Subject: Deep silicon etcher for 150 mm wafers

Hello,

We equip university cleanrooms and small sensor makers. They want a plasma etcher that cuts deep trenches in silicon, one wafer at a time, loaded by an operator. We expect to sell 40 a year and need a works cost under $260,000.

Wafers are 150 mm with a 57.5 mm flat. Recipes alternate SF6 and C4F8 in steps of 5 to 15 s, at up to 300 sccm, and the chamber must hold 3 Pa at that flow. We want at least 1.5 µm/min. The wafer must stay below 100 °C or the resist burns. Up to 8 mm of its edge may be lost. The chamber must stay under vacuum between wafers.

Loading height should be 1,000 to 1,200 mm, and any lid must stay open by itself. Removing a cover over live RF must switch the RF off.

The machine gets a floor area of 2.8 x 2.1 m under a 2.5 m ceiling. It comes in through a door 900 mm wide and 2,100 mm high, on a hoist for 350 kg. The floor takes 1,000 kg in all. Each site has a 208 V three-phase socket (60 A, five-pole), air at 6 bar, nitrogen, cooling water, a platen chiller, a 100 mm exhaust duct and a backing pump with a KF40 port. Please keep to ISO and KF vacuum fittings, because our customers stock the spares.

The builder is a machining and sheet-metal firm. It has about $5,000 for dedicated tooling in total, and its folding press can't make a channel deeper than about 200 mm. Its assembly bay asks for no more than 1,500 pieces per machine.

Regards,
Product manager, process equipment

## Design

**What the recipe asks of the chamber**

I start with the gas. 300 sccm is 0.51 Pa m³/s, so 3 Pa needs 0.51/3 = 0.17 m³/s, or 170 l/s at the chamber. I take a 1,000 l/s turbo pump behind a 150 mm bore. By the molecular-flow formulas that bore, about 345 mm long as far as the pump's wider inlet, passes about 300 l/s of SF6, and in series with the pump that leaves about 230 l/s. The chamber and source hold about 39 litres, so the gas is renewed in 3 x 0.039/0.51 = 0.23 s, which is short against a 5 s step.

Etching a whole wafer at 1.5 µm/min makes about 49 sccm of SiF4, which takes 200 sccm of fluorine atoms. 300 sccm of SF6 carries nine times that. Breaking it up is therefore the limit, and I choose a 1 kW source at 13.56 MHz. Two separate 300 W supplies for the platen, at 13.56 MHz and 380 kHz and used in turn, set the ion energy.

**Getting a wafer in without losing the vacuum**

Opening the chamber for each wafer is cheapest, but the brief rules it out. A cassette robot would break the cost aim for customers who load by hand. So I put a small lock in front, with a lid, a slit valve and an arm.

The wafer travels 460 mm. A straight push rod would need that length outside the lock, in front of the operator. A frog-leg arm folds up inside a room 440 mm long and needs only one rotary seal. Its links are 125 mm between pivots and fold to 23°, so the stroke is 4 x 125 x cos 23° = 460 mm. One geared stepper turns the first shoulder, a gear pair turns the second the other way, and a steel band drives the near elbow at 2:1.

The slit gate seats toward the chamber, so air in the vented lock presses it shut: 250 x 60 mm x 0.101 MPa = 1.5 kN. Two air cylinders drive it, and 12° ramps push it onto its seat.

The lid's window is 19 mm borosilicate and bends with about 5 MPa under vacuum, against about 7 usually allowed. Two friction gas springs carry the lid. Open, its weight makes an estimated 22 N m against their 18, and their friction, 2 x 100 N x 64 mm = 13 N m, holds the difference.

**Holding a wafer that must stay cool**

In vacuum a wafer barely touches its support thermally, so helium at up to 1,000 Pa fills the gap behind it. That pushes up with 1,000 Pa x 0.0141 m² = 14 N, and something must hold the wafer down. An electrostatic chuck would leave the whole face free, but it costs far more and needs its own supply. The brief gives up 8 mm of edge, so I use an alumina ring that simply lies on the wafer. It weighs 46 N and covers 4 mm of the edge, also along the 57.5 mm flat.

The platen lowers to take the wafer and then rises 100 mm until the wafer lifts the ring 5.7 mm off its posts. Three ceramic pins do the transfer. On a 16 mm radius, they pass through the blade's 44 mm slot.

The atmosphere pushes the platen up. On the bellows' mean diameter of 102.5 mm that is 836 N, and the bellows' own spring, less the weight of the moving parts, brings it to about 950 N. Two plain 32 mm cylinders pull 2 x 691 mm² x 0.6 MPa = 829 N, which is too little. Two tandem cylinders pull 1,660 N and fit the same width. A PEEK bush 102 mm long guides the stem, because the bellows can't.

The platen and its base are aluminium, brazed over a coolant channel. A 13 mm alumina ring insulates them from the earthed stem.

**Plasma above, drives below**

A flat coil over a ceramic window would occupy the place where gas should enter. I wind the coil round an alumina cylinder, 310 mm outside and 280 inside. Air pressure puts only 0.101 x 155/15 = 1 MPa of compression in its wall. The top is then free for a cooled plate and a showerhead. The coil has 2.5 turns of silvered copper tube with water inside.

The chamber is 440 x 440 x 305 mm with a 350 mm bore. A casting needs a pattern, which would eat into the small tooling budget, and may leak through its pores. A welded box would warp at its seal faces. So it is milled from a solid 6061 block, which wastes metal but needs no tooling. A hard-anodised liner takes the wear.

The chamber sits on two arms of 50 x 50 x 3 mm tube, so the space below stays open for the RF box and the lift. With an estimated 220 kg on them, each column sees 1.08 kN x 245 mm = 265 N m, or about 33 MPa at its screw holes.

**Modules that pass a door**

One frame for everything would not pass 900 mm. I split the machine into lock cabinet, process stand, pump stand, electronics rack and gas cabinet, with a purge panel and operator shelves put up on site. The rack is 600 mm wide and 1,878 high. The air tank's stand comes off the gas cabinet for the move.

**Making forty a year**

Frames are sawn tube and laser-cut plate, welded and powder coated. Panels are laser-cut or punched, and most are folded. The RF box is 260 mm deep, beyond the folding press, so I fold two of its walls as an L and weld the third on. Vacuum parts are mostly milled or turned. Ceramics are fired, and most are ground. The gate's seal is vulcanised in place, and its small mould is the main dedicated tool, beside simple drilling jigs.

I buy the generators, turbo pump, valves, gauges, flow controllers, cylinders, bearings, struts and controls. The pump line and the gauges are joined by ISO-F160, ISO-K200 and KF flanges. Screws are kept to few lengths.

**Order of assembly**

1. Weld the stands and bolt on the chamber.
2. Build the electrode on the bench, lower it in and drop the pins into their sockets.
3. Add the RF box and cylinders. Run the lift before the last screws are tightened, so that the bush sets the alignment.
4. Fit the pump line, then stack the source.
5. Fit the gauges and slit valve, then bring up the lock cabinet.
6. Set up the pump stand, purge panel, rack and gas cabinet, pipe and wire between the modules, test earths and leaks, and close the covers.

**Verdicts**

- 3 Pa at 300 sccm: about 230 l/s against 170 by calculation; to be tested.
- 1.5 µm/min: to be tested.
- Wafer below 100 °C: I estimate about 60 °C with the platen at 20; to be tested.
- Edge loss: the ring covers 4 mm nominal, and about 6 with all play to one side, against 8. How far its inner wall spoils the etch beside it is to be tested.
- Vacuum kept between wafers: the lock and gate provide for it, but it isn't shown until the leak rate is tested.
- Loading height: met, wafer at 1,100 mm against 1,000 to 1,200.
- Lid stays open: holds by estimate; to be tested.
- RF off with a cover removed: eleven switches in one loop; to be tested on each machine.
- Floor area and height: met, about 2.44 x 1.82 m with cables against 2.8 x 2.1, and 2.2 m high under 2.5.
- Door: met, module by module, the tallest being the rack with 600 x 1,878 mm against 900 x 2,100; long posts and struts go in lying down.
- Mass: 880 kg against 1,000, and 270 kg for the heaviest module against 350, both estimates; to be weighed.
- Site connections: met, with a five-pole 60 A plug, a KF40 outlet, a 100 mm exhaust spigot and hose couplings for air, nitrogen, water and coolant.
- ISO and KF fittings: met on the pump line, the gauges and their port on the chamber. A bolted face there would need an O-ring of its own, so the port is a KF40 seat milled into the block, with a split bulkhead clamp. A 65 mm elbow would put the gauges 11 mm nearer and into the source covers, so this elbow is made to order with legs of 76 and 56 mm, and the nearest clamp clears the covers by a nominal 1.5 mm, from which the tolerances of elbow and covers have yet to be taken. Your customers won't have this elbow in stock: will you keep spares for them? The two slit joints are bolted faces with O-rings. No round flange suits the slits. The viewport, the lock's sensor window, the gas inlet and the arm's feedthrough have bolted faces as well: can your customers stock all those O-rings too?
- Tooling and works cost: not costed; quotes must be set against $5,000 and $260,000 before release. The hand-loaded lock, weighted clamp, air drives and solid-milled chamber serve them.
- 1,500 pieces: missed, at about 1,890. Screws, tie mounts and clamps make up most of the excess. Before release, whole units such as the matching boxes and the transfer arm must be ordered ready-built, to take 390 pieces out of the bay; which ones suffice, and what they add to the works cost, has to be worked out. Do you want that, or can the bay take 1,890?

The model doesn't yet have the change due before release: it still has the matching boxes and transfer arm as separate parts.

Two weak spots remain. Drawn out, the lift bellows carries about 750 N and would buckle sideways at about 950, so its margin is thin: its maker must confirm that load before release, or supply a stiffer one. The clamp ring overlaps the chuck by only 2 mm, and play can use 1.1 of that; the wafer's bending on the 0.9 mm left has to be worked out, and the chuck widened if it is too high.

design.py (build123d, millimetres) builds the pieces and their assembly, and ends with product, the parts list, where each made piece names the folder of its shop programs. Its other words: bodies: what moves as one, the first standing still; joins: how the copies of a body hold; joints: a tree, each at 0 in the pose drawn; stops: copies that meet at the end of a range; loops: pins that close a linkage; couples: gears, screws, belts and cables; followers: pushed along until they touch; springs: their two ends; cables: drawn only; order: each copy with the way it comes from, and how far; show: about six seconds of the product at work; stands: false if it is held, hung or bolted down; mounted: what a wall, door or bench holds; in_place: wound, tied or threaded where it sits; yearly: how many are made in a year; spec: the ratings, loads, sizes and flows of such a product; turn: leaves its place by turning; drives: what moves each axis; tools: tool points with their payload; harnesses: wires and cables with their ends, holds and runs, cut to length. Part 1 of 17:

FILE: design.py
"""ICP deep silicon etcher for 150 mm wafers: load lock, process module, pump stand, rack, operator stand, purge panel and gas cabinet.

x runs from the load lock to the pump, and x = y = 0 is the chamber's axis. A name that ends in _AT is a piece's own origin in the product."""

import math
from itertools import accumulate, cycle

from build123d import *


PX, NX, PY, NY, UP, DOWN = (1, 0, 0), (-1, 0, 0), (0, 1, 0), (0, -1, 0), (0, 0, 1), (0, 0, -1)
SIDES = (-1, 1)  # near, far
ORIGIN, HERE = (0, 0, 0), Location()
ADD, CUT = Mode.ADD, Mode.SUBTRACT
ON = (Align.CENTER, Align.CENTER, Align.MIN)
FLIP = Rot(180, 0, 0)


def facing(point, out, x_dir=None):
    """A place whose z points along out; on an upright face its y points up."""
    across = Vector(UP).cross(Vector(out))
    return Location(Plane(point, x_dir=x_dir or (across if across.length > 0.01 else PX), z_dir=out))


def level(z):
    return Pos(0, 0, z)


def polar(r, angle):
    return r * math.cos(math.radians(angle)), r * math.sin(math.radians(angle))


def circle_of(r, count, start=0):
    return [polar(r, start + 360 * k / count) for k in range(count)]


def grid_of(us, vs):
    return [(u, v) for u in us for v in vs]


def both(size):
    return -size, size


class Screws:
    """A pattern of like screws. face lies under their heads with its z out of the work; spots are (x, y) on it, or places. Those in blind holes under vacuum are vented; lugged ones stand on a ring terminal."""

    patterns = []

    def __init__(self, head, d, length, face, spots, vented=False, finish="stainless", lugged=()):
        self.head, self.d, self.length, self.vented, self.finish = head, d, length, vented, finish
        self.name = f"{head} screw M{d}x{length}" + " vented" * vented
        self.places = [face * (spot if isinstance(spot, Location) else Pos(*spot)) for spot in spots]
        self.seats = [at * level(LUG_T * (k in lugged)) for k, at in enumerate(self.places)]
        before = sum(len(other.places) for other in Screws.patterns if other.name == self.name)
        self.copies = [f"{self.name}-{before + k + 1}" for k in range(len(spots))]
        Screws.patterns.append(self)

    def nuts(self, grip):
        return [at * level(-grip) * FLIP for at in self.places]


class Seal:
    """An O-ring in its groove, on the face at: round (w across), with the wafer's flat or w x h, with corners r, all on the cord's middle."""

    def __init__(self, at, cord, w, h=0, r=0, flat=False):
        self.at, self.cord, self.w, self.h, self.r, self.flat = at, cord, w, h, r, flat
        self.depth, self.width = round(SQUEEZED * cord, 1), round(SPREAD * cord, 1)
        self.middle = at * level(cord / 2 - self.depth)


class Bay:
    """Like openings in a cabinet's frame, w x h, each shut by a panel; places are their middles on the outer face."""

    def __init__(self, w, h, places, fastened=(1,), columns=SIDES):
        self.w, self.h, self.places = w, h, places
        corner = lambda u, v: Pos(u * (w / 2 - TAB_EDGE), v * (h / 2 - TAB_EDGE))
        self.tabs = [at * corner(u, v) * level(-PANEL_DEPTH) * Rot(0, 0, 90 - 90 * v) for at in places for u, v in grid_of(columns, SIDES)]
        self.screws = Screws("Panel", PANEL_THREAD, PANEL_SCREW_L, HERE, [at * corner(u, v) for at in places for u, v in grid_of(columns, fastened)])


class Socket:
    """The socket on a bought unit that takes the plug by; mouth has its z out and its x along the row of pins."""

    def __init__(self, by, spot, out, row=None):
        self.by, self.at = by, facing(spot, out, row)
        self.w, self.h, self.proud = SOCKET_SIZES[by]
        self.mouth = self.at * level(self.proud)


class Tie:
    """A tie point on a face of the copy or tab on: two slots in it, a mount pushed into it, or a bar that the tie goes round. Its x runs with the bundle."""

    def __init__(self, how, on, face, u, v, angle, bundle):
        self.how, self.on, self.at, self.bundle = how, on, face * Pos(u, v) * Rot(0, 0, angle), bundle


def ties(how, on, face, spots):
    return {name: Tie(how, on, face, *spot) for name, spot in spots.items()}


def clamp_row(names, pitch, v, deep, d):
    """A row of screw clamps on a unit's upper or lower face: the middle of each mouth, and its diameter."""
    return {name: (pitch * (k - (len(names.split()) - 1) / 2), v, deep, d) for k, name in enumerate(names.split())}


class Tuner:
    """What both matching networks hold: two motor-driven capacitors on a link bar, and their board. x runs along the shafts, z rises from the deck."""

    def __init__(self, at):
        self.capacitors = [at * facing((0, y, CAPACITOR_H), PX) for y in both(CAPACITOR_Y)]  # tune (series), load (shunt)
        self.couplings = [capacitor * level(CAPACITOR_L + COUPLING_GAP) for capacitor in self.capacitors]
        self.link_bar, self.capacitor_wall, self.motor_wall = (at * facing((x, 0, CAPACITOR_H), PX) for x in (CAPACITOR_L, CAPACITOR_WALL_X, MOTOR_WALL_X))
        self.motors = [self.motor_wall * Pos(y, 0, MOTOR_WALL_T) * FLIP for y in both(CAPACITOR_Y)]
        self.earth_strap, self.board = at * Pos(-STRAP_T / 2, CAPACITOR_Y), at * Pos(BOARD_X, 0, BOARD_RISE)
        self.capacitor_screws = [Screws("Cap", 4, 12, capacitor * level(CAPACITOR_WALL_X), circle_of(20, 3, 90)) for capacitor in self.capacitors]  # they clamp only metal
        self.bar_screws = Screws("Cap", 4, 12, self.capacitor_wall * level(CAPACITOR_WALL_T - 4), grid_of(both(30), [0]))
        self.motor_screws = [Screws("Cap", 3, 12, motor * level(MOTOR_WALL_T), NEMA17_SPOTS) for motor in self.motors]
        self.wall_screws = Screws("Cap", 4, 25, at * level(-DECK_T) * FLIP, grid_of((CAPACITOR_WALL_X + CAPACITOR_WALL_T / 2, MOTOR_WALL_X + MOTOR_WALL_T / 2), both(100)))
        self.earth_screws = Screws("Button", 6, 10, HERE, [self.capacitors[1] * level(-STRAP_T) * FLIP, self.earth_strap * Pos(-STRAP_END, 0, STRAP_T)])
        self.board_screws = Screws("Button", 3, 5, self.board * level(BOARD_T), BOARD_SPOTS)


# ---- Standard sizes
PITCH = {3: 0.5, 4: 0.7, 5: 0.8, 6: 1, 8: 1.25, 10: 1.5, 12: 1.75, 14: 1.5}
CLEARANCE = {3: 3.4, 4: 4.5, 5: 5.5, 6: 6.6, 8: 9, 10: 11, 12: 13.5}
TAP_DRILL = {3: 2.5, 4: 3.3, 5: 4.2, 6: 5, 8: 6.8, 10: 8.5, 12: 10.2, 14: 12.5}
# A thread in sheet or in a tube's wall is shorter than its diameter, and 2.8 pitches at least. Screws on what turns get a vacuum-grade locking compound.
# Cover screws in aluminium sheet are tightened lightly: M3 to 0.3 N m, M4 to 0.5 N m.
THREAD_RELIEF = 0.8  # its depth over the pitch
CAP_HEAD = {3: 5.5, 4: 7, 5: 8.5, 6: 10, 8: 13, 10: 16}  # ISO 4762
BUTTON_HEAD = {3: 5.7, 4: 7.6, 5: 9.5, 6: 10.5}  # ISO 7380
SPANNER = {8: 13, 10: 16, 12: 18}
NUT_H = {8: 6.8, 10: 8.4, 12: 10.8}  # ISO 4032
RIVET_NUT_D, RIVET_NUT_L = 11, 16  # M8
CLINCH_D, CLINCH_SHANK = 8.7, 6.4  # M5
COUPLING_D, COUPLING_L = 28, 36
KF = {16: (30, 17.2, 20, 16), 25: (40, 26.2, 28, 24), 40: (55, 41.2, 44.5, 32)}  # outside, recess, neck, bore
KF_NECK, KF_LUG, KF_SCREW_WAIST, KF25_STUB_L = 10, 14, 9.5, 46
RING_GAP = 3.9  # a centring ring's web
ISO160_D, ISO160_T, ISO160_RECESS, ISO160_BOLTS = 225, 16, 153, circle_of(100, 8, 22.5)  # ISO-F160
ISO200_D, ISO200_T, ISO200_RECESS, ISO200_NECK, CLAW_GROOVE_D, CLAW_GROOVE_DEPTH = 240, 12, 213, 219, 230, 2  # ISO-K200
ISO_RECESS_DEPTH = 4.5
SLIT_W, SLIT_H, SLIT_R = 236, 46, 3  # slit 200
WAFER_D, WAFER_T, WAFER_FLAT, WAFER_Z = 150, 0.675, 57.5, 1100
FLAT_DEPTH = (WAFER_D - math.sqrt(WAFER_D**2 - WAFER_FLAT**2)) / 2  # the flat lies toward -x on blade, chuck, lip seal and clamp
SQUEEZED, SPREAD = 0.76, 1.35  # a groove's depth and width over the cord
PORT_RING, FLANGE_RING = (2, 15), (2.5, 44)  # cord and middle diameter of the two O-rings that several joints share
RACK_U, RACK_PANEL_W, RACK_HOLES, RACK_U_HOLES = 44.45, 482.6, 465, (6.35, 38.1)  # 19 inch rack, IEC 60297
PANEL_T, PANEL_DEPTH, PANEL_GAP, PANEL_SHOULDER, PANEL_HOLE, PANEL_THREAD, PANEL_SCREW_L = 1.5, 15, 2, 9, 9.5, 6, 22
TAB_W, TAB_L, TAB_T, TAB_EDGE = 40, 55, 4, 20
CASTOR_H, CASTOR_STEM, FOOT_THREAD = 70, 10, 12  # castors and levelling feet are M12
EYE_THREAD, FINE_PITCH = 12, 1
WATER_UNION_THREAD, STUD_COUPLING_THREAD, GLAND_THREAD, MEDIUM_PITCH = 16, 14, 16, 1.5
BRACKET_W, BRACKET_H, BRACKET_FOOT, BRACKET_T, ANCHOR_OUT, FLOOR_PLATE_T = 40, 150, 50, 5, 31, 16
ANGLE_LEG, ANGLE_HOLE, BEAM_HOLE = 45, 25, 19  # the back has a slot, which takes a screw at either height
ANGLE_BACK, ANGLE_FOOT = Pos(0, ANGLE_HOLE, BRACKET_T), facing((0, BRACKET_T, ANGLE_HOLE), PY)  # the two screws of a strut angle
CHANNEL, CHANNEL_T, CHANNEL_MOUTH, CHANNEL_LIP, CHANNEL_PITCH, CHANNEL_SLOT = 41, 2.5, 22, 7, 50, (28, 14)  # strut channel 41 x 41
SHORT_STRUT_L, SHORT_STRUT_HOLE = 240, 100
LUG_T = 1.5
SOCKET_SIZES = {  # width, height (0 if round), and how far it stands out
    "C13": (31, 23, 3), "C19": (40, 33, 3),  # IEC 60320
    "D-sub 9": (19, 10, 6), "D-sub 15": (27, 10, 6), "RJ45": (16, 14, 1), "USB-A": (15, 7, 1), "USB-B": (13, 12, 1), "HDMI": (16, 7, 1),
    "M8 3": (8, 0, 8), "M12 4": (12, 0, 10), "M12 8": (12, 0, 10), "M23 17": (23, 0, 14),  # IEC 61076-2
    "JST XH 4": (12.4, 5.8, 2), "JST PH 4": (10, 4.5, 2), "Dupont 2x17": (47, 9, 2),
    "pluggable 3.81 6": (24, 9, 1), "pluggable 3.81 8": (32, 9, 1), "pluggable 3.81 16": (62, 9, 1), "pluggable 5.08 2": (12, 11, 1), "pluggable 5.08 4": (22, 11, 1),
}
DIN_L, DIN_H, DIN_SPOTS = 320, 7.5, grid_of(both(153), [0])
BOARD_HOLE, LEAD_HOLE, GLAND_HOLE, UNION_HOLE = 3.2, 0.9, 16.3, 16.3
GLAND_THREAD_L, GLAND_H, GLAND_BORE = 8, 25, 6.6  # the bore as clamped
REGULATOR_HOLES, FLOW_SWITCH_HOLES = 60, 48
ON_THE_FLOOR = 20  # a line that is no higher lies level
END_RING_H, END_RING_FOOT, END_RING_RELIEF, WELD_LIP = 7, 4, 2, 0.5  # the ends of all bellows

# ---- Lock cabinet
CAB_X0, CAB_X1, CAB_Y, CAB_Z0, CAB_Z1 = -915, -300, 325, 108, 1025
CAB_PLATE, CAB_WALL, CAB_TUBE, CAB_RAIL_H, CAB_WIDE, CAB_NARROW = 4, 2, 40, 25, 80, 50
CAB_X, CAB_Z = (CAB_X0 + CAB_X1) / 2, (CAB_Z0 + CAB_Z1) / 2
CAB_POST_L, CAB_POST_Y = CAB_Z1 - CAB_Z0 - 2 * CAB_PLATE, CAB_Y - CAB_TUBE / 2
CAB_SIDE_L, CAB_END_L = CAB_X1 - CAB_X0 - CAB_WIDE - CAB_NARROW, 2 * (CAB_Y - CAB_TUBE)
CAB_RAIL_Z = [CAB_Z + s * (CAB_POST_L - CAB_RAIL_H) / 2 for s in SIDES]
CAB_FLOOR_AT, CAB_TOP_AT = Pos(CAB_X, 0, CAB_Z0), Pos(CAB_X, 0, CAB_Z1 - CAB_PLATE)
WIDE_POSTS = [Pos(CAB_X0 + CAB_WIDE / 2, y, CAB_Z0 + CAB_PLATE) for y in both(CAB_POST_Y)]
NARROW_POSTS = [Pos(CAB_X1 - CAB_NARROW / 2, y, CAB_Z0 + CAB_PLATE) for y in both(CAB_POST_Y)]
CAB_SIDE_RAILS = [facing((CAB_X0 + CAB_WIDE, y, z), PX) for z, y in grid_of(CAB_RAIL_Z, both(CAB_POST_Y))]
CAB_END_RAILS = [facing((x, s * CAB_END_L / 2, z), (0, -s, 0)) for s, z in zip(SIDES, CAB_RAIL_Z) for x in (CAB_X0 + CAB_TUBE / 2, CAB_X1 - CAB_TUBE / 2)]
CAB_SIDE_BAY = Bay(CAB_SIDE_L, CAB_POST_L - 2 * CAB_RAIL_H, [facing((CAB_X0 + CAB_WIDE + CAB_SIDE_L / 2, s * CAB_Y, CAB_Z), (0, s, 0)) for s in SIDES])
CAB_END_BAY = Bay(CAB_END_L, CAB_SIDE_BAY.h, [facing((CAB_X0, 0, CAB_Z), NX)])
CAB_TABS, CAB_BACK_AT = CAB_SIDE_BAY.tabs + CAB_END_BAY.tabs, facing((CAB_X1 - CAB_TUBE, 0, CAB_Z), PX)
CAB_CASTORS = [Pos(x, y, CASTOR_H) for x, y in grid_of((-825, -362), both(265))]
CAB_BRACKETS = [facing((CAB_X1, y, 0), PX) for y in both(CAB_POST_Y)] + [facing((CAB_X0, y, 0), NX) for y in both(215)]
CAB_BRACKET_SCREWS = Screws("Hex", 8, 20, HERE, [at * Pos(0, CAB_RAIL_Z[0], BRACKET_T) for at in CAB_BRACKETS])
CAB_STOP_SPOT, CAB_DUCT_SPOT = (200, 340), (0, -180)  # stop button and cable opening
LOCK_PLATE_AT = facing((CAB_X, 230, CAB_Z0 + CAB_PLATE), NY)  # control plate
LOCK_PLATE_W, LOCK_PLATE_H, LOCK_PLATE_T = 400, 580, 2
LOCK_PLATE_SCREWS = Screws("Button", 4, 8, Pos(CAB_X, 255, CAB_Z0 + CAB_PLATE + LOCK_PLATE_T), grid_of((-170, 0, 170), [0]))
LOCK_OUTLET_AT = Pos(-420, 120, CAB_Z0 + CAB_PLATE)  # roughing line's connector
LOCK_OUTLET_SCREWS = Screws("Button", 4, 8, LOCK_OUTLET_AT * level(4), circle_of(30, 2))

# ---- Load lock
LOCK_X0, LOCK_L, LOCK_Y, LOCK_NOSE = -810, 510, 180, 16
LOCK_FRONT_H, LOCK_H, SEAM_ANGLE = 46, 122, 9
LOCK_WALL, LOCK_FLOOR, LOCK_ROOM_L, LOCK_ROOM_R = 18, 20, 440, 25
LID_L, LID_STEP_X, LID_LOW, LID_HIGH, LID_CEILING = 477, 229, 137, 146, 119
WINDOW_X, WINDOW_L, WINDOW_W, WINDOW_T, WINDOW_LEDGE = 354, 218, 320, 19, 16  # the air bends the glass with 5.1 MPa
CUSHION_W, CUSHION_T = 5, 0.5  # keeps the glass off the metal, inside its seal
SEAM_SLOPE = math.tan(math.radians(SEAM_ANGLE))
LOCK_ROOM_X = LOCK_WALL + LOCK_ROOM_L / 2
LOCK_AT = Pos(LOCK_X0, 0, CAB_Z1)
WINDOW_AT = LOCK_AT * Pos(WINDOW_X, 0, LID_HIGH - WINDOW_T)
LID_SEAL = Seal(LOCK_AT * Pos(LOCK_ROOM_X, 0, LOCK_FRONT_H + LOCK_ROOM_X * SEAM_SLOPE) * Rot(0, -SEAM_ANGLE, 0), 3.5, 463, 2 * LOCK_Y - LOCK_WALL, 34)
WINDOW_SEAL = Seal(WINDOW_AT, 3.5, WINDOW_L - WINDOW_LEDGE, WINDOW_W - WINDOW_LEDGE, 16)
WINDOW_R, WINDOW_GAP = 10, 2.4
WINDOW_CORD = Seal(WINDOW_AT * level(WINDOW_T - 1), 3, WINDOW_L - WINDOW_GAP, WINDOW_W - WINDOW_GAP, WINDOW_R - WINDOW_GAP / 2)  # wedges the glass in its recess
LID_CHAMFER, LID_POCKET_DEPTH, LID_POCKET_R = 4, 6, 5
LID_POCKET = [*((x, LOCK_FRONT_H + x * SEAM_SLOPE + 16) for x in (10, LID_STEP_X - 4)), (LID_STEP_X - 4, LID_LOW - 12), (10, LID_LOW - 12)]
NOSE_Y, SLIT_LAND, THROAT_R = 172, 40, 5
LOCK_SCREWS = Screws("Hex", 8, 20, CAB_TOP_AT * FLIP, grid_of((-165, 245), both(LOCK_Y - LOCK_WALL / 2)))
HINGE_X, HINGE_Z, HINGE_Y, HINGE_LEAF_T, LID_OPEN = -322, 1165, 100, 6, 50
HINGE_REACH, HINGE_RISE = HINGE_X - LOCK_X0 - LID_L, HINGE_Z - CAB_Z1 - LOCK_H
LID_HINGES = [facing((HINGE_X, y, HINGE_Z), PY, PX) for y in both(HINGE_Y)]
HINGE_FOOT_SCREWS = Screws("Cap", 6, 16, level(CAB_Z1 + LOCK_H + 6), [(HINGE_X + 8, y - v) for y, v in grid_of(both(HINGE_Y), (32, 43))], lugged=(1, 3))
HINGE_LEAF_SCREWS = Screws("Cap", 4, 12, facing((LOCK_X0 + LID_L + HINGE_LEAF_T, 0, HINGE_Z - 2), PX), [(y + v, 0) for y, v in grid_of(both(HINGE_Y), (32, 43))])
KNUCKLE_D, KNUCKLE_L, LEAF_KNUCKLE_L, HINGE_L, DOG_HALF = 18, 25, 21.9, 49, 3
HINGE_PIN_D, HINGE_PIN_THREAD, HINGE_FLOAT = 6, 5, 1  # the float lets the vented lid lie level on its seal
HANDLE_AT, HANDLE_W = facing((LOCK_X0, 0, CAB_Z1 + LOCK_FRONT_H + 3), NY), 110
HANDLE_SCREWS = Screws("Cap", 6, 16, facing((LOCK_X0 - 6, 0, CAB_Z1 + LOCK_FRONT_H + 15), NX), grid_of(both(35), [0]))
LID_SWITCH_AT = facing((-596, -LOCK_Y, 1100), NY) * Rot(0, 0, SEAM_ANGLE)
LID_SWITCH_SCREWS = Screws("Cap", 3, 12, LID_SWITCH_AT * level(6), grid_of(both(18), [-11]))
LID_MAGNET_AT, LID_LEAD_AT, LID_LEAD_D = LID_SWITCH_AT * Pos(0, 12, -3), LID_SWITCH_AT * Pos(0, -8), 6.5
LID_LEAD_WELL, CABLE_BUSH_D, MAGNET_SEAT = Pos(LID_LEAD_AT.position.X, LOCK_WALL / 2 - LOCK_Y, CAB_Z1), 16, 6.1
STRUT_FOOT, STRUT_HEAD, STRUT_RISE = Vector(-344, 0, 1076), Vector(-528, 0, 1135), 11  # the gas springs' balls
STRUT_WAY, STRUT_SHUT = (STRUT_HEAD - STRUT_FOOT).normalized(), (STRUT_HEAD - STRUT_FOOT).length
STRUT_STROKE = ((STRUT_HEAD - Vector(HINGE_X, 0, HINGE_Z)).rotate(Axis.Y, LID_OPEN) + Vector(HINGE_X, 0, HINGE_Z) - STRUT_FOOT).length - STRUT_SHUT
GAS_SPRINGS = [facing(STRUT_FOOT + Vector(0, s * LOCK_Y, 0), (0, s, 0), tuple(STRUT_WAY)) for s in SIDES]
BALL_STUDS = [at * Pos(x, 0) for x in (0, STRUT_SHUT) for at in GAS_SPRINGS]
LOCK_STUB_L, LOCK_STUB_SEAT = 40, 6
LOCK_PORTS = [facing((x, y, CAB_Z1 - LOCK_STUB_L), DOWN) for x, y in ((-700, 75), (-700, -75), (-440, 75))]  # roughing, vent, gauge

# ---- Frog-leg transfer arm
SHOULDER_X, LINK_L, LINK_W, ARM_FOLD = -535, 125, 28, 23
GEAR_MODULE, GEAR_TEETH, GEAR_T, GEAR_BACKLASH = 1, 40, 5, 0.025  # both meshes leave the wafer 0.4 to each side
PIVOT_Y, PIVOT_D, BEARING_D, BEARING_W = GEAR_MODULE * GEAR_TEETH / 2, 12, 21, 5  # bearing 6801
LIP_D, SHAFT_HOLE = BEARING_D - 3, PIVOT_D + 2
BEARING_SEAT, SEAT_LIP, RACE_D = BEARING_D - 0.01, 2, 14.5  # the seat is M7; shoulders of RACE_D touch the inner ring only
ARM_SWING, ARM_STROKE = 180 - 2 * ARM_FOLD, 4 * polar(LINK_L, ARM_FOLD)[0]
LOCK_FLOOR_Z, DRIVE_ARM_Z, DRIVE_ARM_T, FOREARM_Z, FOREARM_T, WRIST_Z, WRIST_T = CAB_Z1 + LOCK_FLOOR, 1062, 17, 1080, 7, 1093, 12
JOURNAL_L, PIVOT_HEAD, SPIGOT_D, SPIGOT_PRESS = FOREARM_Z - DRIVE_ARM_Z - SEAT_LIP, 3.5, 10, 0.04
DRUM_D, DRUM_RIM, DRUM_BEAD, DRUM_LEAD_IN, BAND_Z, BAND_W, BAND_T, BAND_PLAY = 40, 0.8, 0.15, 3, 1050, 5, 0.05, 0.2
DRUM_PILOT_D, DRUM_PILOT_L = LIP_D - 0.03, 2
TENSIONER_SPOT, TENSIONER_THROW, TENSIONER_FLATS = (92, 8), 3, 13  # half a turn of the eccentric takes up 1.4 of band
BLADE_POCKET_D, BLADE_POCKET_R, BLADE_LEDGE, BLADE_RELIEF, BLADE_LEAD_IN = WAFER_D + 1, 8, 5, 0.3, 1.3
BLADE_T, BLADE_POCKET, BLADE_W, BLADE_NECK, BLADE_SLOT = 4, 2, 160, 50, 44
ELBOW_X, ELBOW_Y, WRIST_X = SHOULDER_X - ARM_STROKE / 4, PIVOT_Y + polar(LINK_L, ARM_FOLD)[1], SHOULDER_X - ARM_STROKE / 2
BLADE_REACH = -ARM_STROKE - WRIST_X
DRIVE_ARMS = [Pos(SHOULDER_X, s * PIVOT_Y, DRIVE_ARM_Z) * Rot(0, 0, s * (180 - ARM_FOLD)) for s in SIDES]
FOREARMS = [Pos(WRIST_X, s * PIVOT_Y, FOREARM_Z) * Rot(0, 0, s * ARM_FOLD) for s in SIDES]
ELBOWS = [Pos(ELBOW_X, y, DRIVE_ARM_Z + SEAT_LIP) for y in both(ELBOW_Y)]
WRIST_PINS = [Pos(WRIST_X, y, WRIST_Z + WRIST_T - SEAT_LIP) * FLIP for y in both(PIVOT_Y)]
ARM_GEARS = [at * level(-GEAR_T) for at in DRIVE_ARMS] + [at * level(FOREARM_T) for at in FOREARMS]
IDLER_AT = Pos(SHOULDER_X, PIVOT_Y, LOCK_FLOOR_Z - 2 * BEARING_W)
ARM_BEARINGS = [at * level(k * BEARING_W) for places, second in (([IDLER_AT], 1), (ELBOWS, 2), (WRIST_PINS, 1)) for at in places for k in (0, second)]
BEARING_WASHERS = [at * level(k * BEARING_W) for places, k in ((ELBOWS, 3), (WRIST_PINS, 2)) for at in places]
DRUM_AT, WRIST_AT = Pos(SHOULDER_X, -PIVOT_Y, LOCK_FLOOR_Z), Pos(WRIST_X, 0, WRIST_Z)
BLADE_AT = Pos(WRIST_X, 0, WAFER_Z + BLADE_POCKET - BLADE_T)
GEAR_SPOTS = grid_of([12], both(7))
SHOULDER_GEAR_SCREWS = [Screws("Cap", 3, 16, at * level(11), GEAR_SPOTS) for at in DRIVE_ARMS]
WRIST_GEAR_SCREWS = [Screws("Cap", 3, 8, at * level(3.5) * FLIP, GEAR_SPOTS) for at in FOREARMS]
SHAFT_FLAT, SHAFT_FLAT_Z = PIVOT_D / 2 - 0.5, 2
HUB_SCREWS = [Screws("Set", 4, 8, at * facing((-SHAFT_FLAT - 8, 0, DRIVE_ARM_T / 2), NX), [(0, 0)]) for at in DRIVE_ARMS]
DRUM_SCREWS, DRUM_COUNTERBORE = Screws("Button", 5, 12, DRUM_AT * level(4), circle_of(13.5, 3, 30), vented=True), 10
TENSIONER_AT = DRIVE_ARMS[0] * Pos(*TENSIONER_SPOT, BAND_Z - DRIVE_ARM_Z)
TENSIONER_SCREW = Screws("Cap", 3, 16, DRIVE_ARMS[0] * Pos(*TENSIONER_SPOT, 11), [(-TENSIONER_THROW, 0)])
BLADE_SCREWS = Screws("Cap", 3, 8, BLADE_AT * level(BLADE_T), grid_of((26, 39), both(16)))
FEEDTHROUGH_AT, MOTOR_POST_L, MOTOR_PLATE_T = facing((SHOULDER_X, -PIVOT_Y, CAB_Z1), DOWN) * Rot(0, 0, 45), 110, 6
FEEDTHROUGH_SEAL = Seal(FEEDTHROUGH_AT * FLIP, *FLANGE_RING)
FEEDTHROUGH_PILOT_D, FEEDTHROUGH_PILOT_L = LIP_D - 0.02, 6
MOTOR_POST_SPOTS, NEMA17_SPOTS, NEMA17_PILOT = circle_of(29, 4), grid_of(both(15.5), both(15.5)), 22.2
MOTOR_POSTS = [FEEDTHROUGH_AT * Pos(u, v, 10) for u, v in MOTOR_POST_SPOTS]
ARM_COUPLING_AT = FEEDTHROUGH_AT * level(79)
MOTOR_PLATE_AT = FEEDTHROUGH_AT * level(10 + MOTOR_POST_L)
ARM_MOTOR_AT = MOTOR_PLATE_AT * level(MOTOR_PLATE_T) * FLIP
MOTOR_PLATE_SCREWS = Screws("Cap", 6, 16, MOTOR_PLATE_AT * level(MOTOR_PLATE_T), MOTOR_POST_SPOTS)
ARM_MOTOR_SCREWS = Screws("Cap", 3, 12, ARM_MOTOR_AT * level(MOTOR_PLATE_T), NEMA17_SPOTS)
ARM_STOP_D, ARM_STOP_H = 10, 28
ARM_STOPS = [DRIVE_ARMS[1] * Rot(0, 0, -swing) * Pos(70, s * (LINK_W + ARM_STOP_D) / 2, LOCK_FLOOR_Z - DRIVE_ARM_Z) for s, swing in ((1, 0), (-1, ARM_SWING))]
ARM_STOP_SCREWS = Screws("Cap", 5, 40, level(ARM_STOP_H), ARM_STOPS, vented=True)
HOME_FLAG_T, HOME_FLAG_DROP, VANE_R, VANE_ANGLE, SENSOR_BRACKET_R, SENSOR_BRACKET_T = 8, 74.5, 22, -45, 42, 2
HOME_FLAG_AT = DRIVE_ARMS[0] * level(CAB_Z1 - HOME_FLAG_DROP - DRIVE_ARM_Z)
HOME_FLAG_SCREW = Screws("Set", 4, 8, HOME_FLAG_AT * facing((-SHAFT_FLAT - 8, 0, 0), NX), [(0, 0)])
SENSOR_BRACKETS = [HOME_FLAG_AT * level(HOME_FLAG_DROP) * Rot(0, 0, VANE_ANGLE + swing) for swing in (0, ARM_SWING)]  # arm home, arm out
SENSOR_BRACKET_SCREWS = Screws("Cap", 4, 12, HERE, [at * Pos(SENSOR_BRACKET_R + 17, v, -SENSOR_BRACKET_T) * FLIP for at in SENSOR_BRACKETS for v in both(9)])
ARM_SENSORS = [at * facing((VANE_R + 0.8, 0, -HOME_FLAG_DROP), PX) for at in SENSOR_BRACKETS]
ARM_SENSOR_NUTS = [at * facing((SENSOR_BRACKET_R + x, 0, -HOME_FLAG_DROP), out) for at in SENSOR_BRACKETS for x, out in ((0, NX), (SENSOR_BRACKET_T, PX))]
EYE_AT, EYE_BORE, EYE_GLASS_D, EYE_GLASS_T, EYE_HOLDER_D, EYE_HOLDER_T = facing((-440, 0, CAB_Z1), DOWN), 9, 20, 4, 44, 16  # looks at the wafer through the blade's slot
EYE_SEAL, EYE_CUSHION = (Seal(at, *PORT_RING) for at in (EYE_AT, EYE_AT * level(EYE_GLASS_T) * FLIP))
GLASS_PLAY = 0.4
EYE_SCREWS = Screws("Cap", 4, 25, EYE_AT * level(EYE_HOLDER_T), circle_of(17, 3))

# ---- Process stand and pump stand
TUBE, TUBE_WALL, STAND_Y, BASE_Z = 50, 3, 250, 80
CORNER_L, CORNER_CUT, FOOT_SPOT, GUSSET = 70, 28, (22, 57), 70
STAND_X0, STAND_X1, COLUMN_X, ARM_X0, ARM_Z = -190, 520, 245, -150, 870
PUMP_STAND_X0, PUMP_STAND_X1, PUMP_LEG_X, SHELF_Z, SHELF_T = 530, 865, 690, 790, 5
RAIL_Y, BASE_TOP, CROSS_L, SHELF_FRAME_Z = STAND_Y - TUBE / 2, BASE_Z + TUBE, 2 * (STAND_Y - CORNER_L), SHELF_Z - SHELF_T - TUBE
TUBE_FRAMES = [(STAND_X0, STAND_X1, BASE_Z), (PUMP_STAND_X0, PUMP_STAND_X1, BASE_Z), (PUMP_STAND_X0, PUMP_STAND_X1, SHELF_FRAME_Z)]
CORNERS = [facing((x, s * STAND_Y, z + TUBE / 2), (0, 0, -s * way), (way, 0, 0)) for x0, x1, z in TUBE_FRAMES for x, way in ((x0, 1), (x1, -1)) for s in SIDES]
CROSS_RAILS = [facing((x, -CROSS_L / 2, z + TUBE / 2), PY) * Rot(0, 0, 0 if z == BASE_Z else 180) for x0, x1, z in TUBE_FRAMES for x in (x0 + TUBE / 2, x1 - TUBE / 2)]
BASE_RAILS = [facing((STAND_X0 + TUBE, y, BASE_Z + TUBE / 2), PX) for y in both(RAIL_Y)]
PUMP_RAILS = [facing((x0 + TUBE, y, z + TUBE / 2), PX) for x0, _, z in TUBE_FRAMES[1:] for y in both(RAIL_Y)]
COLUMNS, PUMP_LEGS = ([Pos(x, y, BASE_TOP) for y in both(RAIL_Y)] for x in (COLUMN_X, PUMP_LEG_X))
COLUMN_L = ARM_Z + TUBE - TUBE_WALL - BASE_TOP
STAND_ARMS = [facing((ARM_X0, s * RAIL_Y, ARM_Z + TUBE / 2), PX) * Rot(0, 0, 90 + 90 * s) for s in SIDES]
GUSSETS = [facing((x + way * TUBE / 2, y, BASE_TOP), (0, -way, 0)) for x in (COLUMN_X, PUMP_LEG_X) for way, y in grid_of(SIDES, both(RAIL_Y))]
GUSSETS += [facing((COLUMN_X - TUBE / 2, y, ARM_Z), NY, NX) for y in both(RAIL_Y)]
TUBE_CAPS = [at * level(COLUMN_L) for at in COLUMNS] + [at * level(-TUBE_WALL) for at in STAND_ARMS]
CASTOR_Y, PAD_W, PAD_L, CASTOR_IN = 236, 56, 50, 85  # a wheel sweeps a radius of 46, and stands 76 from the foot of 52
STAND_CASTORS = [Pos(x, y, CASTOR_H) for x0, x1, _ in TUBE_FRAMES[:2] for x, y in grid_of((x0 + CASTOR_IN, x1 - CASTOR_IN), both(CASTOR_Y))]
CASTOR_PADS = [at * Rot(0, 0, 180 * (at.position.Y < 0)) for at in STAND_CASTORS]
STAND_FEET = [Pos(spot.X, spot.Y, 0) for spot in ((at * Pos(*FOOT_SPOT)).position for at in CORNERS[:8])]
ANCHOR_STUDS = [Pos(-37, y, 0) for y in both(RAIL_Y)]  # they go on into the floor, and are drawn down to it
CRUSH_D, CRUSH_WALL, CRUSH_HOLE, FOOT_BOSS_D, FOOT_BOSS_H = 20, 3, 20.25, 30, 16
TUBE_VENT_D, LEG_VENT_Z, BASE_VENT_X = 5, (286, 517), (-125, 460)  # closed tubes breathe through these while they are welded
PUMP_HOOK_X, PUMP_HOOK_Y = PUMP_STAND_X1 + 2 + BRACKET_T, 153
PUMP_BRACKETS = [facing((PUMP_HOOK_X, y, BASE_TOP + BRACKET_T + FLOOR_PLATE_T), NX) * Rot(0, 0, 180) for y in both(PUMP_HOOK_Y)]  # they hook over the rail
PUMP_BRACKET_SCREWS = Screws("Hex", 8, 20, level(BASE_TOP + BRACKET_T), grid_of([PUMP_HOOK_X - ANCHOR_OUT], both(PUMP_HOOK_Y)))
PUMP_ANGLES = [facing((PUMP_HOOK_X, y, FLOOR_PLATE_T), PX) for y in both(PUMP_HOOK_Y)]
PUMP_ANGLE_SCREWS = Screws("Hex", 8, 20, HERE, [at * ANGLE_BACK for at in PUMP_ANGLES])
HOOD_X0, HOOD_Z1, HOOD_T, PLATE_T, HOOD_HOLE_D = 273, 843, 1.5, 2, 22
HOOD_HOLES, HOOD_PEG_D, HOOD_PEG_OFF = [facing((400, -STAND_Y, z), NY) * Rot(0, 0, turn) for z, turn in ((677, 0), (782, 180))], 4, 20
HOOD_AT, HOOD_TOP_AT, HOOD_L = Pos(HOOD_X0, 0, BASE_TOP), Pos(HOOD_X0, 0, HOOD_Z1), STAND_X1 - HOOD_X0
TIE_AT = facing((COLUMN_X, TUBE - STAND_Y, HOOD_Z1 - TUBE / 2), PY)
HOOD_SCREWS = Screws("Button", 5, 10, Pos(COLUMN_X + 10, 0, HOOD_Z1 + PLATE_T), grid_of([0], both(160)))
HOOD_TABS = [facing((STAND_X1 - HOOD_T, y, BASE_TOP + TAB_EDGE), PX) * Rot(0, 0, 180) for y in both(150)]
HOOD_FOOT_SCREWS = Screws("Button", 6, 10, HERE, [at * level(HOOD_T) for at in HOOD_TABS])
HOOD_SEAM_Y, HOOD_SEAM = -204, 1  # the near side comes off on three screws, to the remote I/O and the valves
HOOD_SIDE_TABS = [Pos(x, HOOD_T + TAB_EDGE - STAND_Y, HOOD_Z1) * Rot(0, 0, 180) for x in (322, 469)]
HOOD_SIDE_TABS += [facing((STAND_X1 - HOOD_T, HOOD_SEAM_Y + TAB_EDGE, 260), PX) * Rot(0, 0, -90)]
HOOD_SIDE_SCREWS = Screws("Button", 6, 10, HERE, [at * level(t) for at, t in zip(HOOD_SIDE_TABS, (PLATE_T, PLATE_T, HOOD_T))])
HOOD_DOOR_AT, HOOD_OPENING, HOOD_DOOR = facing((385, STAND_Y, 520), PY), (176, 560), (200, 604)  # to the service plate's units, on the far side
HOOD_DOOR_SCREWS = Screws("Button", 5, 10, HOOD_DOOR_AT * level(HOOD_T), grid_of(both(70), both(292)))
HOOD_DOOR_NUTS = HOOD_DOOR_SCREWS.nuts(2 * HOOD_T)
HOOD_SLOT, HOOD_SLOT_SPOTS, SERVICE_SLOT_SPOTS = (90, 40), grid_of([125], both(190)), grid_of((-100, 0, 100), [-205])  # for cables
SERVICE_PLATE_AT, SERVICE_PLATE_H, PLATE_W = facing((COLUMN_X + TUBE / 2, 0, 500), PX), 520, 480
SERVICE_PLATE_SCREWS = Screws("Button", 5, 10, SERVICE_PLATE_AT * level(PLATE_T), grid_of(both(RAIL_Y), both(230)))
HOOD_GROMMETS = [at * Pos(*spot) for at, spots in ((HOOD_TOP_AT, HOOD_SLOT_SPOTS), (SERVICE_PLATE_AT, SERVICE_SLOT_SPOTS)) for spot in spots]
PUMP_PLATE_AT, PUMP_PLATE_H = facing((PUMP_LEG_X - TUBE / 2 - PLATE_T, 0, 397), PX), 390
PUMP_PLATE_SCREWS = Screws("Button", 5, 10, PUMP_PLATE_AT * FLIP, grid_of(both(RAIL_Y), both(150)))
FLOWMETER_AT, FLOWMETER_HEAD, FLOWMETER_SEAT, FLOWMETER_PIPE_LEG = PUMP_PLATE_AT * Pos(138, -55, PLATE_T), 60, 10, 85
FLOWMETER_PORTS = [FLOWMETER_AT * facing((u, FLOWMETER_HEAD, z), out, x_dir) for u, z, out, x_dir in ((22, 15, UP, PX), (-46, 55, NX, UP))]  # out, in
FLOWMETER_SCREWS = Screws("Button", 4, 8, FLOWMETER_AT * level(3), grid_of([0], both(82)))
WATER_VALVE_AT, WATER_VALVE_H, RISER_D, RISER_L, RISER_SEAT, TEE_ARM = Pos(832, 198, SHELF_Z), 135, 10, 140, 12, 30
RISER_AT = WATER_VALVE_AT * level(WATER_VALVE_H - RISER_SEAT)
TEE_AT = RISER_AT * level(RISER_L - RISER_SEAT + TEE_ARM) * Rot(0, 0, 60)
WATER_VALVE_SCREWS = Screws("Button", 4, 8, WATER_VALVE_AT * level(4), grid_of(both(24), [0]))
WATER_X, WATER_Y, WATER_Z0, WATER_Z1, WATER_D, WATER_WALL, WATER_BEND = (88, 128), -270, 180, 905, 12, 1.5, 25

BULKHEAD_Y, BULKHEAD_T, UNION_SEAT, UNION_TAIL = -203, 2, 8, 14
WATER_PIPE_COURSE = [(0, 0, UNION_SEAT), *((0, y, BULKHEAD_Y - BULKHEAD_T - WATER_Y) for y in (0, WATER_Z1 - WATER_Z0))]
WATER_UNIONS = [facing((x, BULKHEAD_Y - BULKHEAD_T, WATER_Z0), NY) for x in WATER_X]
WATER_TOPS = [Pos(x, WATER_Y, WATER_Z1) for x in WATER_X]
PIPE_STAY_AT, TOP_UNION_AT = WATER_TOPS[1] * level(14), WATER_TOPS[0] * level(UNION_SEAT) * FLIP
BLOW_OUT_L, BLOW_OUT_H, BLOW_OUT_DROP = 68, 12, 6  # air through this valve empties the water lines for service
SHELF_PORTS = [Pos(spot.X, spot.Y, SHELF_Z) for spot in ((at * level(FLOWMETER_PIPE_LEG)).position for at in FLOWMETER_PORTS)]
PURGE_PIPE_AT, PURGE_PIPE_END, GAS_PIPE_D = SHELF_PORTS[0], (42, 71, 370), 6.35
PURGE_VALVE_AT = PURGE_PIPE_AT * Pos(*PURGE_PIPE_END)
PURGE_PIPE_COURSE = [(0, 0, 6), (0, 0, 70), (*PURGE_PIPE_END[:2], PURGE_PIPE_END[2] - 35), PURGE_PIPE_END]
BULKHEAD_AT = facing((72, BULKHEAD_Y, BASE_TOP), PY)
BULKHEAD_SCREWS = Screws("Button", 6, 10, level(BASE_TOP + BULKHEAD_T), grid_of((20, 75), [-RAIL_Y]))
HOSE_COUPLING_D = 26
HOSE_COUPLINGS = [facing((950, 350 + 34 * k, HOSE_COUPLING_D / 2), PX) for k in range(7)]  # nitrogen, water out, coolant in and out, water in, purge air, air

# ---- Chamber
CHAMBER_HALF, CHAMBER_Z0, CHAMBER_Z1, CHAMBER_FRONT_CUT, CHAMBER_REAR_CUT = 220, ARM_Z, 1175, 20, 69
CHAMBER_BORE, CHAMBER_FLOOR, FLOOR_HOLE, TUNNEL_R, LINER_D, LINER_FOOT, LINER_T = 350, 25, 132, 8, 348, 296, 3
PUMP_Z, PUMP_BORE, VIEW_Z, VIEW_D, VIEW_RECESS_D, VIEW_RECESS = 985, 150, 1098, 36, 88, 4
FLOOR_Z, CHAMBER_STEP_X, CHAMBER_STEP_R = CHAMBER_Z0 + CHAMBER_FLOOR, ARM_X0 - 12, 8
CHAMBER_AT, FLOOR_AT = level(CHAMBER_Z0), level(FLOOR_Z)
SOCKET_WAY_D = 25  # for the spanner, through the arms' outer walls
CHAMBER_SCREWS = Screws("Hex", 10, 35, HERE, [facing((x, s * (STAND_Y - TUBE + TUBE_WALL), ARM_Z + TUBE / 2), (0, s, 0)) for s, x in grid_of(SIDES, (-95, 125))])
CHAMBER_SEAL = Seal(level(CHAMBER_Z1), 5.3, 372)
VIEW_AT, PUMP_PORT_AT = facing((0, VIEW_RECESS - CHAMBER_HALF, VIEW_Z), NY), facing((CHAMBER_HALF, 0, PUMP_Z), PX)
VIEW_GLASS_D, VIEW_GLASS_T, VIEW_RING_D, VIEW_RING_T = 50, 6, 68, 12
VIEW_SEAL, VIEW_SCREWS = Seal(VIEW_AT, *FLANGE_RING), Screws("Cap", 3, 16, VIEW_AT * level(VIEW_RING_T - 3), circle_of(29, 6, 30))
VIEW_CUSHION = Seal(VIEW_AT * level(VIEW_GLASS_T) * FLIP, *FLANGE_RING)
VIEW_FILTER_AT, VIEW_FILTER_D, VIEW_FILTER_T = VIEW_AT * level(VIEW_GLASS_T + VIEW_CUSHION.depth), 47, 2  # the cushion presses its mesh onto the bare ring
LINER_SCREWS = Screws("Button", 5, 12, FLOOR_AT * level(LINER_T), circle_of(158, 4, 45), vented=True)
HEATERS = [facing((x, y, CHAMBER_Z0), DOWN) for x, y in grid_of(both(160), both(155))]
HEATER_D, HEATER_WELL, HEATER_THREAD, HEATER_THREAD_L = 10.2, 102, 12, 14
GUARD_X0, GUARD_X1, GUARD_Z0, GUARD_Z1, GUARD_NOTCH_X, GUARD_T = -160, 208, 866, 1043, 165, 1.5
GUARDS = [facing((0, s * (STAND_Y + GUARD_T), GUARD_Z0), (0, s, 0)) for s in SIDES]
GUARD_SCREWS = Screws("Button", 6, 10, HERE, [facing((x, s * (STAND_Y + GUARD_T), ARM_Z + TUBE / 2), (0, s, 0)) for s, x in grid_of(SIDES, (-135, 70))])

# ---- Slit valve; its pieces are drawn about the middle of the slit
SLIT_X0, SLIT_X1, SLIT_HALF, SLIT_FOOT, SLIT_TOP, SLIT_LID_T = LOCK_X0 + LOCK_L + LOCK_NOSE, -CHAMBER_HALF, 170, -110, 53, 10
SLIT_T, SLIT_EAR, SLIT_RECESS, SLIT_RECESS_R, SLIT_SCREW_Z = SLIT_X1 - SLIT_X0, 12, 14, 2.5, (-55, 35)
SLIT_FLUTES, SLIT_FLUTE_DEPTH, SLIT_RECESS_H = ((-20, -14), (-10, -4), (0, 6), (11, 20)), 5, 16  # ribs stand between the flutes
SLIT_SPINE_W, SLIT_SPINE_H = 28, 16
SLIT_AT = Pos((SLIT_X0 + SLIT_X1) / 2, 0, WAFER_Z)
SLIT_SEALS = [Seal(facing((x, 0, WAFER_Z), out), 3.5, SLIT_W + 18, SLIT_H + 18, SLIT_R + 9) for x, out in ((SLIT_X1, NX), (SLIT_X0, PX))]
SLIT_CHAMBER_SCREWS = Screws("Cap", 6, 25, facing((SLIT_X1 - SLIT_EAR, 0, WAFER_Z), NX), grid_of(both(SLIT_HALF - 7), SLIT_SCREW_Z))
SLIT_LOCK_SCREWS = Screws("Cap", 6, 25, facing((SLIT_X0 + SLIT_EAR, 0, WAFER_Z), PX), grid_of(both(SLIT_HALF - 7), SLIT_SCREW_Z))
SLIT_LID_SCREWS = Screws("Wing", 5, 20, SLIT_AT * level(SLIT_TOP + SLIT_LID_T) * Rot(0, 0, 90), grid_of(range(-144, 145, 72), both(26)))
SLIT_LUGS = [SLIT_AT * Pos(0, y, SLIT_TOP + SLIT_SPINE_H) * Rot(0, 0, 180) for y in both(110)]  # they bond the lid to the lock
SLIT_LUG_SCREWS = Screws("Button", 5, 10, level(LUG_T), SLIT_LUGS)
SLIT_COVER_W, SLIT_COVER_L, SLIT_COVER_H = 50, 334, 220
SLIT_COVER_AT = SLIT_AT * facing((-SLIT_COVER_W / 2, 0, SLIT_FOOT), NX)
SLIT_COVER_SCREWS = Screws("Button", 4, 8, SLIT_AT, [facing((x, s * SLIT_COVER_L / 2, SLIT_FOOT - 10), (0, s, 0)) for s, x in grid_of(SIDES, both(16))])
SPEED_VALVES = [SLIT_AT * facing((0, -SLIT_COVER_L / 2, z), NY) for z in (-233, -258)]
SLIT_DUCT_AT = SLIT_AT * Pos(0, -138, SLIT_FOOT - SLIT_COVER_H + PANEL_T) * FLIP * Rot(0, 0, 90)

# ---- Slit gate, which rises on its carrier until it meets the lid's pads and is then ramped onto its seat
SLIT_ROOM_W, SLIT_ROOM_L, SLIT_ROOM_R, KEEL_T, KEEL_PLAY = 32, 292, 12.5, 19, 0.4
KEEL_W, KEEL_L, KEEL_Z = SLIT_COVER_W - 2 * PANEL_T - KEEL_PLAY, SLIT_COVER_L - 2 * PANEL_T - KEEL_PLAY, SLIT_FOOT - KEEL_T
SLIT_STROKE, SLIT_RESERVE, RAMP_ANGLE, RAMP_L = 74, 3, 12, 8  # the reserve is left in cylinders and ramps when the gate is seated
RAMP_WAY = Vector(UP).rotate(Axis.Y, -RAMP_ANGLE)
SEAT_X, GATE_T, GATE_W, GATE_Z0, GATE_Z1, GATE_BACK = SLIT_ROOM_W / 2, 10, 262, -35, 43, -14
RIB_Y, RIB_T, RIB_Z0, RIB_Z1, RIB_R, RIB_PLAY, GATE_LUG_L, GATE_LUG_T = 75, 12, -27, 22, 4, 0.1, 30, 5
AXLE_X, AXLE_Z, AXLE_D, AXLE_L, AXLE_THREAD, AXLE_THREAD_L, AXLE_HEAD_D, AXLE_HEAD_H = -5.9, 11.5, 6, 60, 5, 9.5, 10, 4.5
ROLLER_D, ROLLER_W, RAMP_ROLLER_D, RAMP_ROLLER_W, ROLLER_BORE, ROLLER_PLAY = 20, 7.8, 10, 11.8, AXLE_D + 0.1, 0.2  # each axle has a roller on the wall and one in its ramp
AXLE_SEAT_Y, RAMP_W = RIB_Y - RIB_T / 2 - RIB_PLAY, RAMP_ROLLER_D + 0.1
CARRIER_T, CARRIER_W, CARRIER_Z0, CARRIER_Z1, CARRIER_WINDOW_H = 16, 240.6, -35, 35, 61
AXLES = [SLIT_AT * facing((AXLE_X, s * AXLE_SEAT_Y, z), (0, s, 0)) for s, z in grid_of(SIDES, both(AXLE_Z))]
ROLLERS, RAMP_ROLLERS = ([at * level(z) for at in AXLES] for z in (AXLE_L - ROLLER_W - ROLLER_PLAY, ROLLER_PLAY))
GATE_SPRING_Y, GATE_SPRING_Z, GATE_SPRING_D, GATE_SPRING_WIRE, GATE_SPRING_FREE = 40, 5, 10, 1.2, 50
GATE_SPRINGS, GATE_SPRING_L = [SLIT_AT * Pos(AXLE_X, y, GATE_SPRING_Z) for y in both(GATE_SPRING_Y)], GATE_Z1 - GATE_LUG_T - GATE_SPRING_Z
GATE_PADS, GATE_PAD_D, GATE_PAD_SEAT, GATE_PAD_SEAT_L = [SLIT_AT * Pos(3, y, SLIT_TOP) for y in both(GATE_SPRING_Y)], 14, 8, 6
GATE_GROOVE = Seal(SLIT_AT * facing((SEAT_X, 0, 0), PX), 2.5, SLIT_W + 14, SLIT_H + 14, SLIT_R + 7)
GATE_SEAL_FOOT, GATE_BEAD_BASE, GATE_BEAD_R, GATE_BEAD_PROUD = 0.6, 2.4, 0.9, 0.5  # the seal is vulcanised into the groove
SLIT_ROOM_SEALS = [Seal(SLIT_AT * face, 2.5, SLIT_ROOM_W + 7, SLIT_ROOM_L + 7, SLIT_ROOM_R + 3.5) for face in (level(SLIT_TOP), level(SLIT_FOOT) * FLIP)]
SLIT_STEM_D, SLIT_STEM_TOP, SLIT_BUSH_D, PLASTIC_PRESS = 12, CARRIER_Z0 + 12, 16, 0.09
SLIT_BUSH_BORE = SLIT_STEM_D + 0.2  # the press closes it by half of that
SLIT_BELLOWS_D, SLIT_BELLOWS_BORE = 26, 14
SLIT_CYLINDER_Y, SLIT_CYLINDER_L, SLIT_YOKE_T = 100, 108, 12
SLIT_YOKE_TOP = KEEL_Z - SLIT_CYLINDER_L - SLIT_RESERVE - 1
SLIT_BUSH_AT, SLIT_YOKE_AT = SLIT_AT * Pos(AXLE_X, 0, KEEL_Z), SLIT_AT * level(SLIT_YOKE_TOP - SLIT_YOKE_T)
SLIT_STEM_AT = SLIT_YOKE_AT * Pos(AXLE_X, 0)
SLIT_END_RINGS = [SLIT_STEM_AT * level(SLIT_YOKE_T), SLIT_BUSH_AT * FLIP]
SLIT_BELLOWS_AT, SLIT_BELLOWS_L = SLIT_END_RINGS[0] * level(END_RING_H), KEEL_Z - SLIT_YOKE_TOP - 2 * END_RING_H
KEEL_SCREWS = Screws("Cap", 6, 35, SLIT_AT * level(KEEL_Z) * FLIP, grid_of(both(7), both(160)))
SLIT_STEM_SCREW = Screws("Cap", 5, 40, SLIT_AT * level(SLIT_STEM_TOP + 30), [(AXLE_X, 0)], vented=True)
SLIT_CYLINDERS = [SLIT_AT * Pos(0, y, KEEL_Z) * FLIP for y in both(SLIT_CYLINDER_Y)]
SLIT_CYLINDER_SCREWS = Screws("Cap", 5, 110, HERE, [at * Pos(u, u, SLIT_CYLINDER_L - 6) for at in SLIT_CYLINDERS for u in both(17)])
SLIT_ROD_SCREWS = Screws("Cap", 6, 16, SLIT_YOKE_AT * level(6.5) * FLIP, grid_of([0], both(SLIT_CYLINDER_Y)))

# ---- Gauge stack on the chamber's near rear corner
GAUGE_PORT_AT = facing((172, -199, 1105), (1, -1, 0))
ELBOW_OUT, ELBOW_UP, ELBOW_BEND, ELBOW_TUBE, REDUCER_L, CROSS_H, CROSS_ARM, VALVE_A = 80, 56, 42, 35, 42, 76, 30, 50
GAUGE_PORT_CLAMPS, PORT_CLAMP_D, PORT_CLAMP_T = [GAUGE_PORT_AT * Rot(0, 0, 90 * s) for s in SIDES], 78, 13  # the two halves part to the sides, clear of the guard
GAUGE_PORT_SCREWS = Screws("Cap", 4, 25, GAUGE_PORT_AT * level(PORT_CLAMP_T), circle_of(34, 4, 45))
CHAMBER_PORTS, PORT_REACH = [(PUMP_PORT_AT, PUMP_BORE), (VIEW_AT, VIEW_D), (GAUGE_PORT_AT, KF[40][3])], 120
STACK_AT = Pos((GAUGE_PORT_AT * Pos(0, ELBOW_UP, ELBOW_OUT)).position)
REDUCER_AT = STACK_AT * level(RING_GAP)
CROSS_AT = REDUCER_AT * level(REDUCER_L + RING_GAP)
BYPASS_AT = CROSS_AT * level(CROSS_H + RING_GAP)
CROSS_PORTS = [CROSS_AT * facing((s * CROSS_ARM, 0, CROSS_H / 2), (s, 0, 0), NY) for s in SIDES]

# ---- Lower electrode
LIFT_STROKE, PIN_STROKE, CLAMP_PLAY = 100, 32, 8
PLATEN_D, PLATEN_TOP, PLATEN_T, CHUCK_D, CHUCK_H = 196, 1075, 23, 146, 4  # 2 from the shield, too near for plasma
PLATEN_BASE_T, INSULATOR_T, STEM_FLANGE_D, STEM_FLANGE_T, STEM_D, STEM_BORE, STEM_Z = 12, 13, 200, 15, 83.4, 78, 790
PLATEN_Z = PLATEN_TOP - PLATEN_T
PLATEN_BASE_Z = PLATEN_Z - PLATEN_BASE_T
INSULATOR_Z = PLATEN_BASE_Z - INSULATOR_T
STEM_FLANGE_Z = INSULATOR_Z - STEM_FLANGE_T
BELLOWS_D, BELLOWS_BORE, BELLOWS_FLANGE_D, BELLOWS_FLANGE_T, YOKE_RELIEF = 115, 90, 190, 18, 6
BELLOWS_Z, BELLOWS_TOP = FLOOR_Z + BELLOWS_FLANGE_T + END_RING_H, STEM_FLANGE_Z - END_RING_H
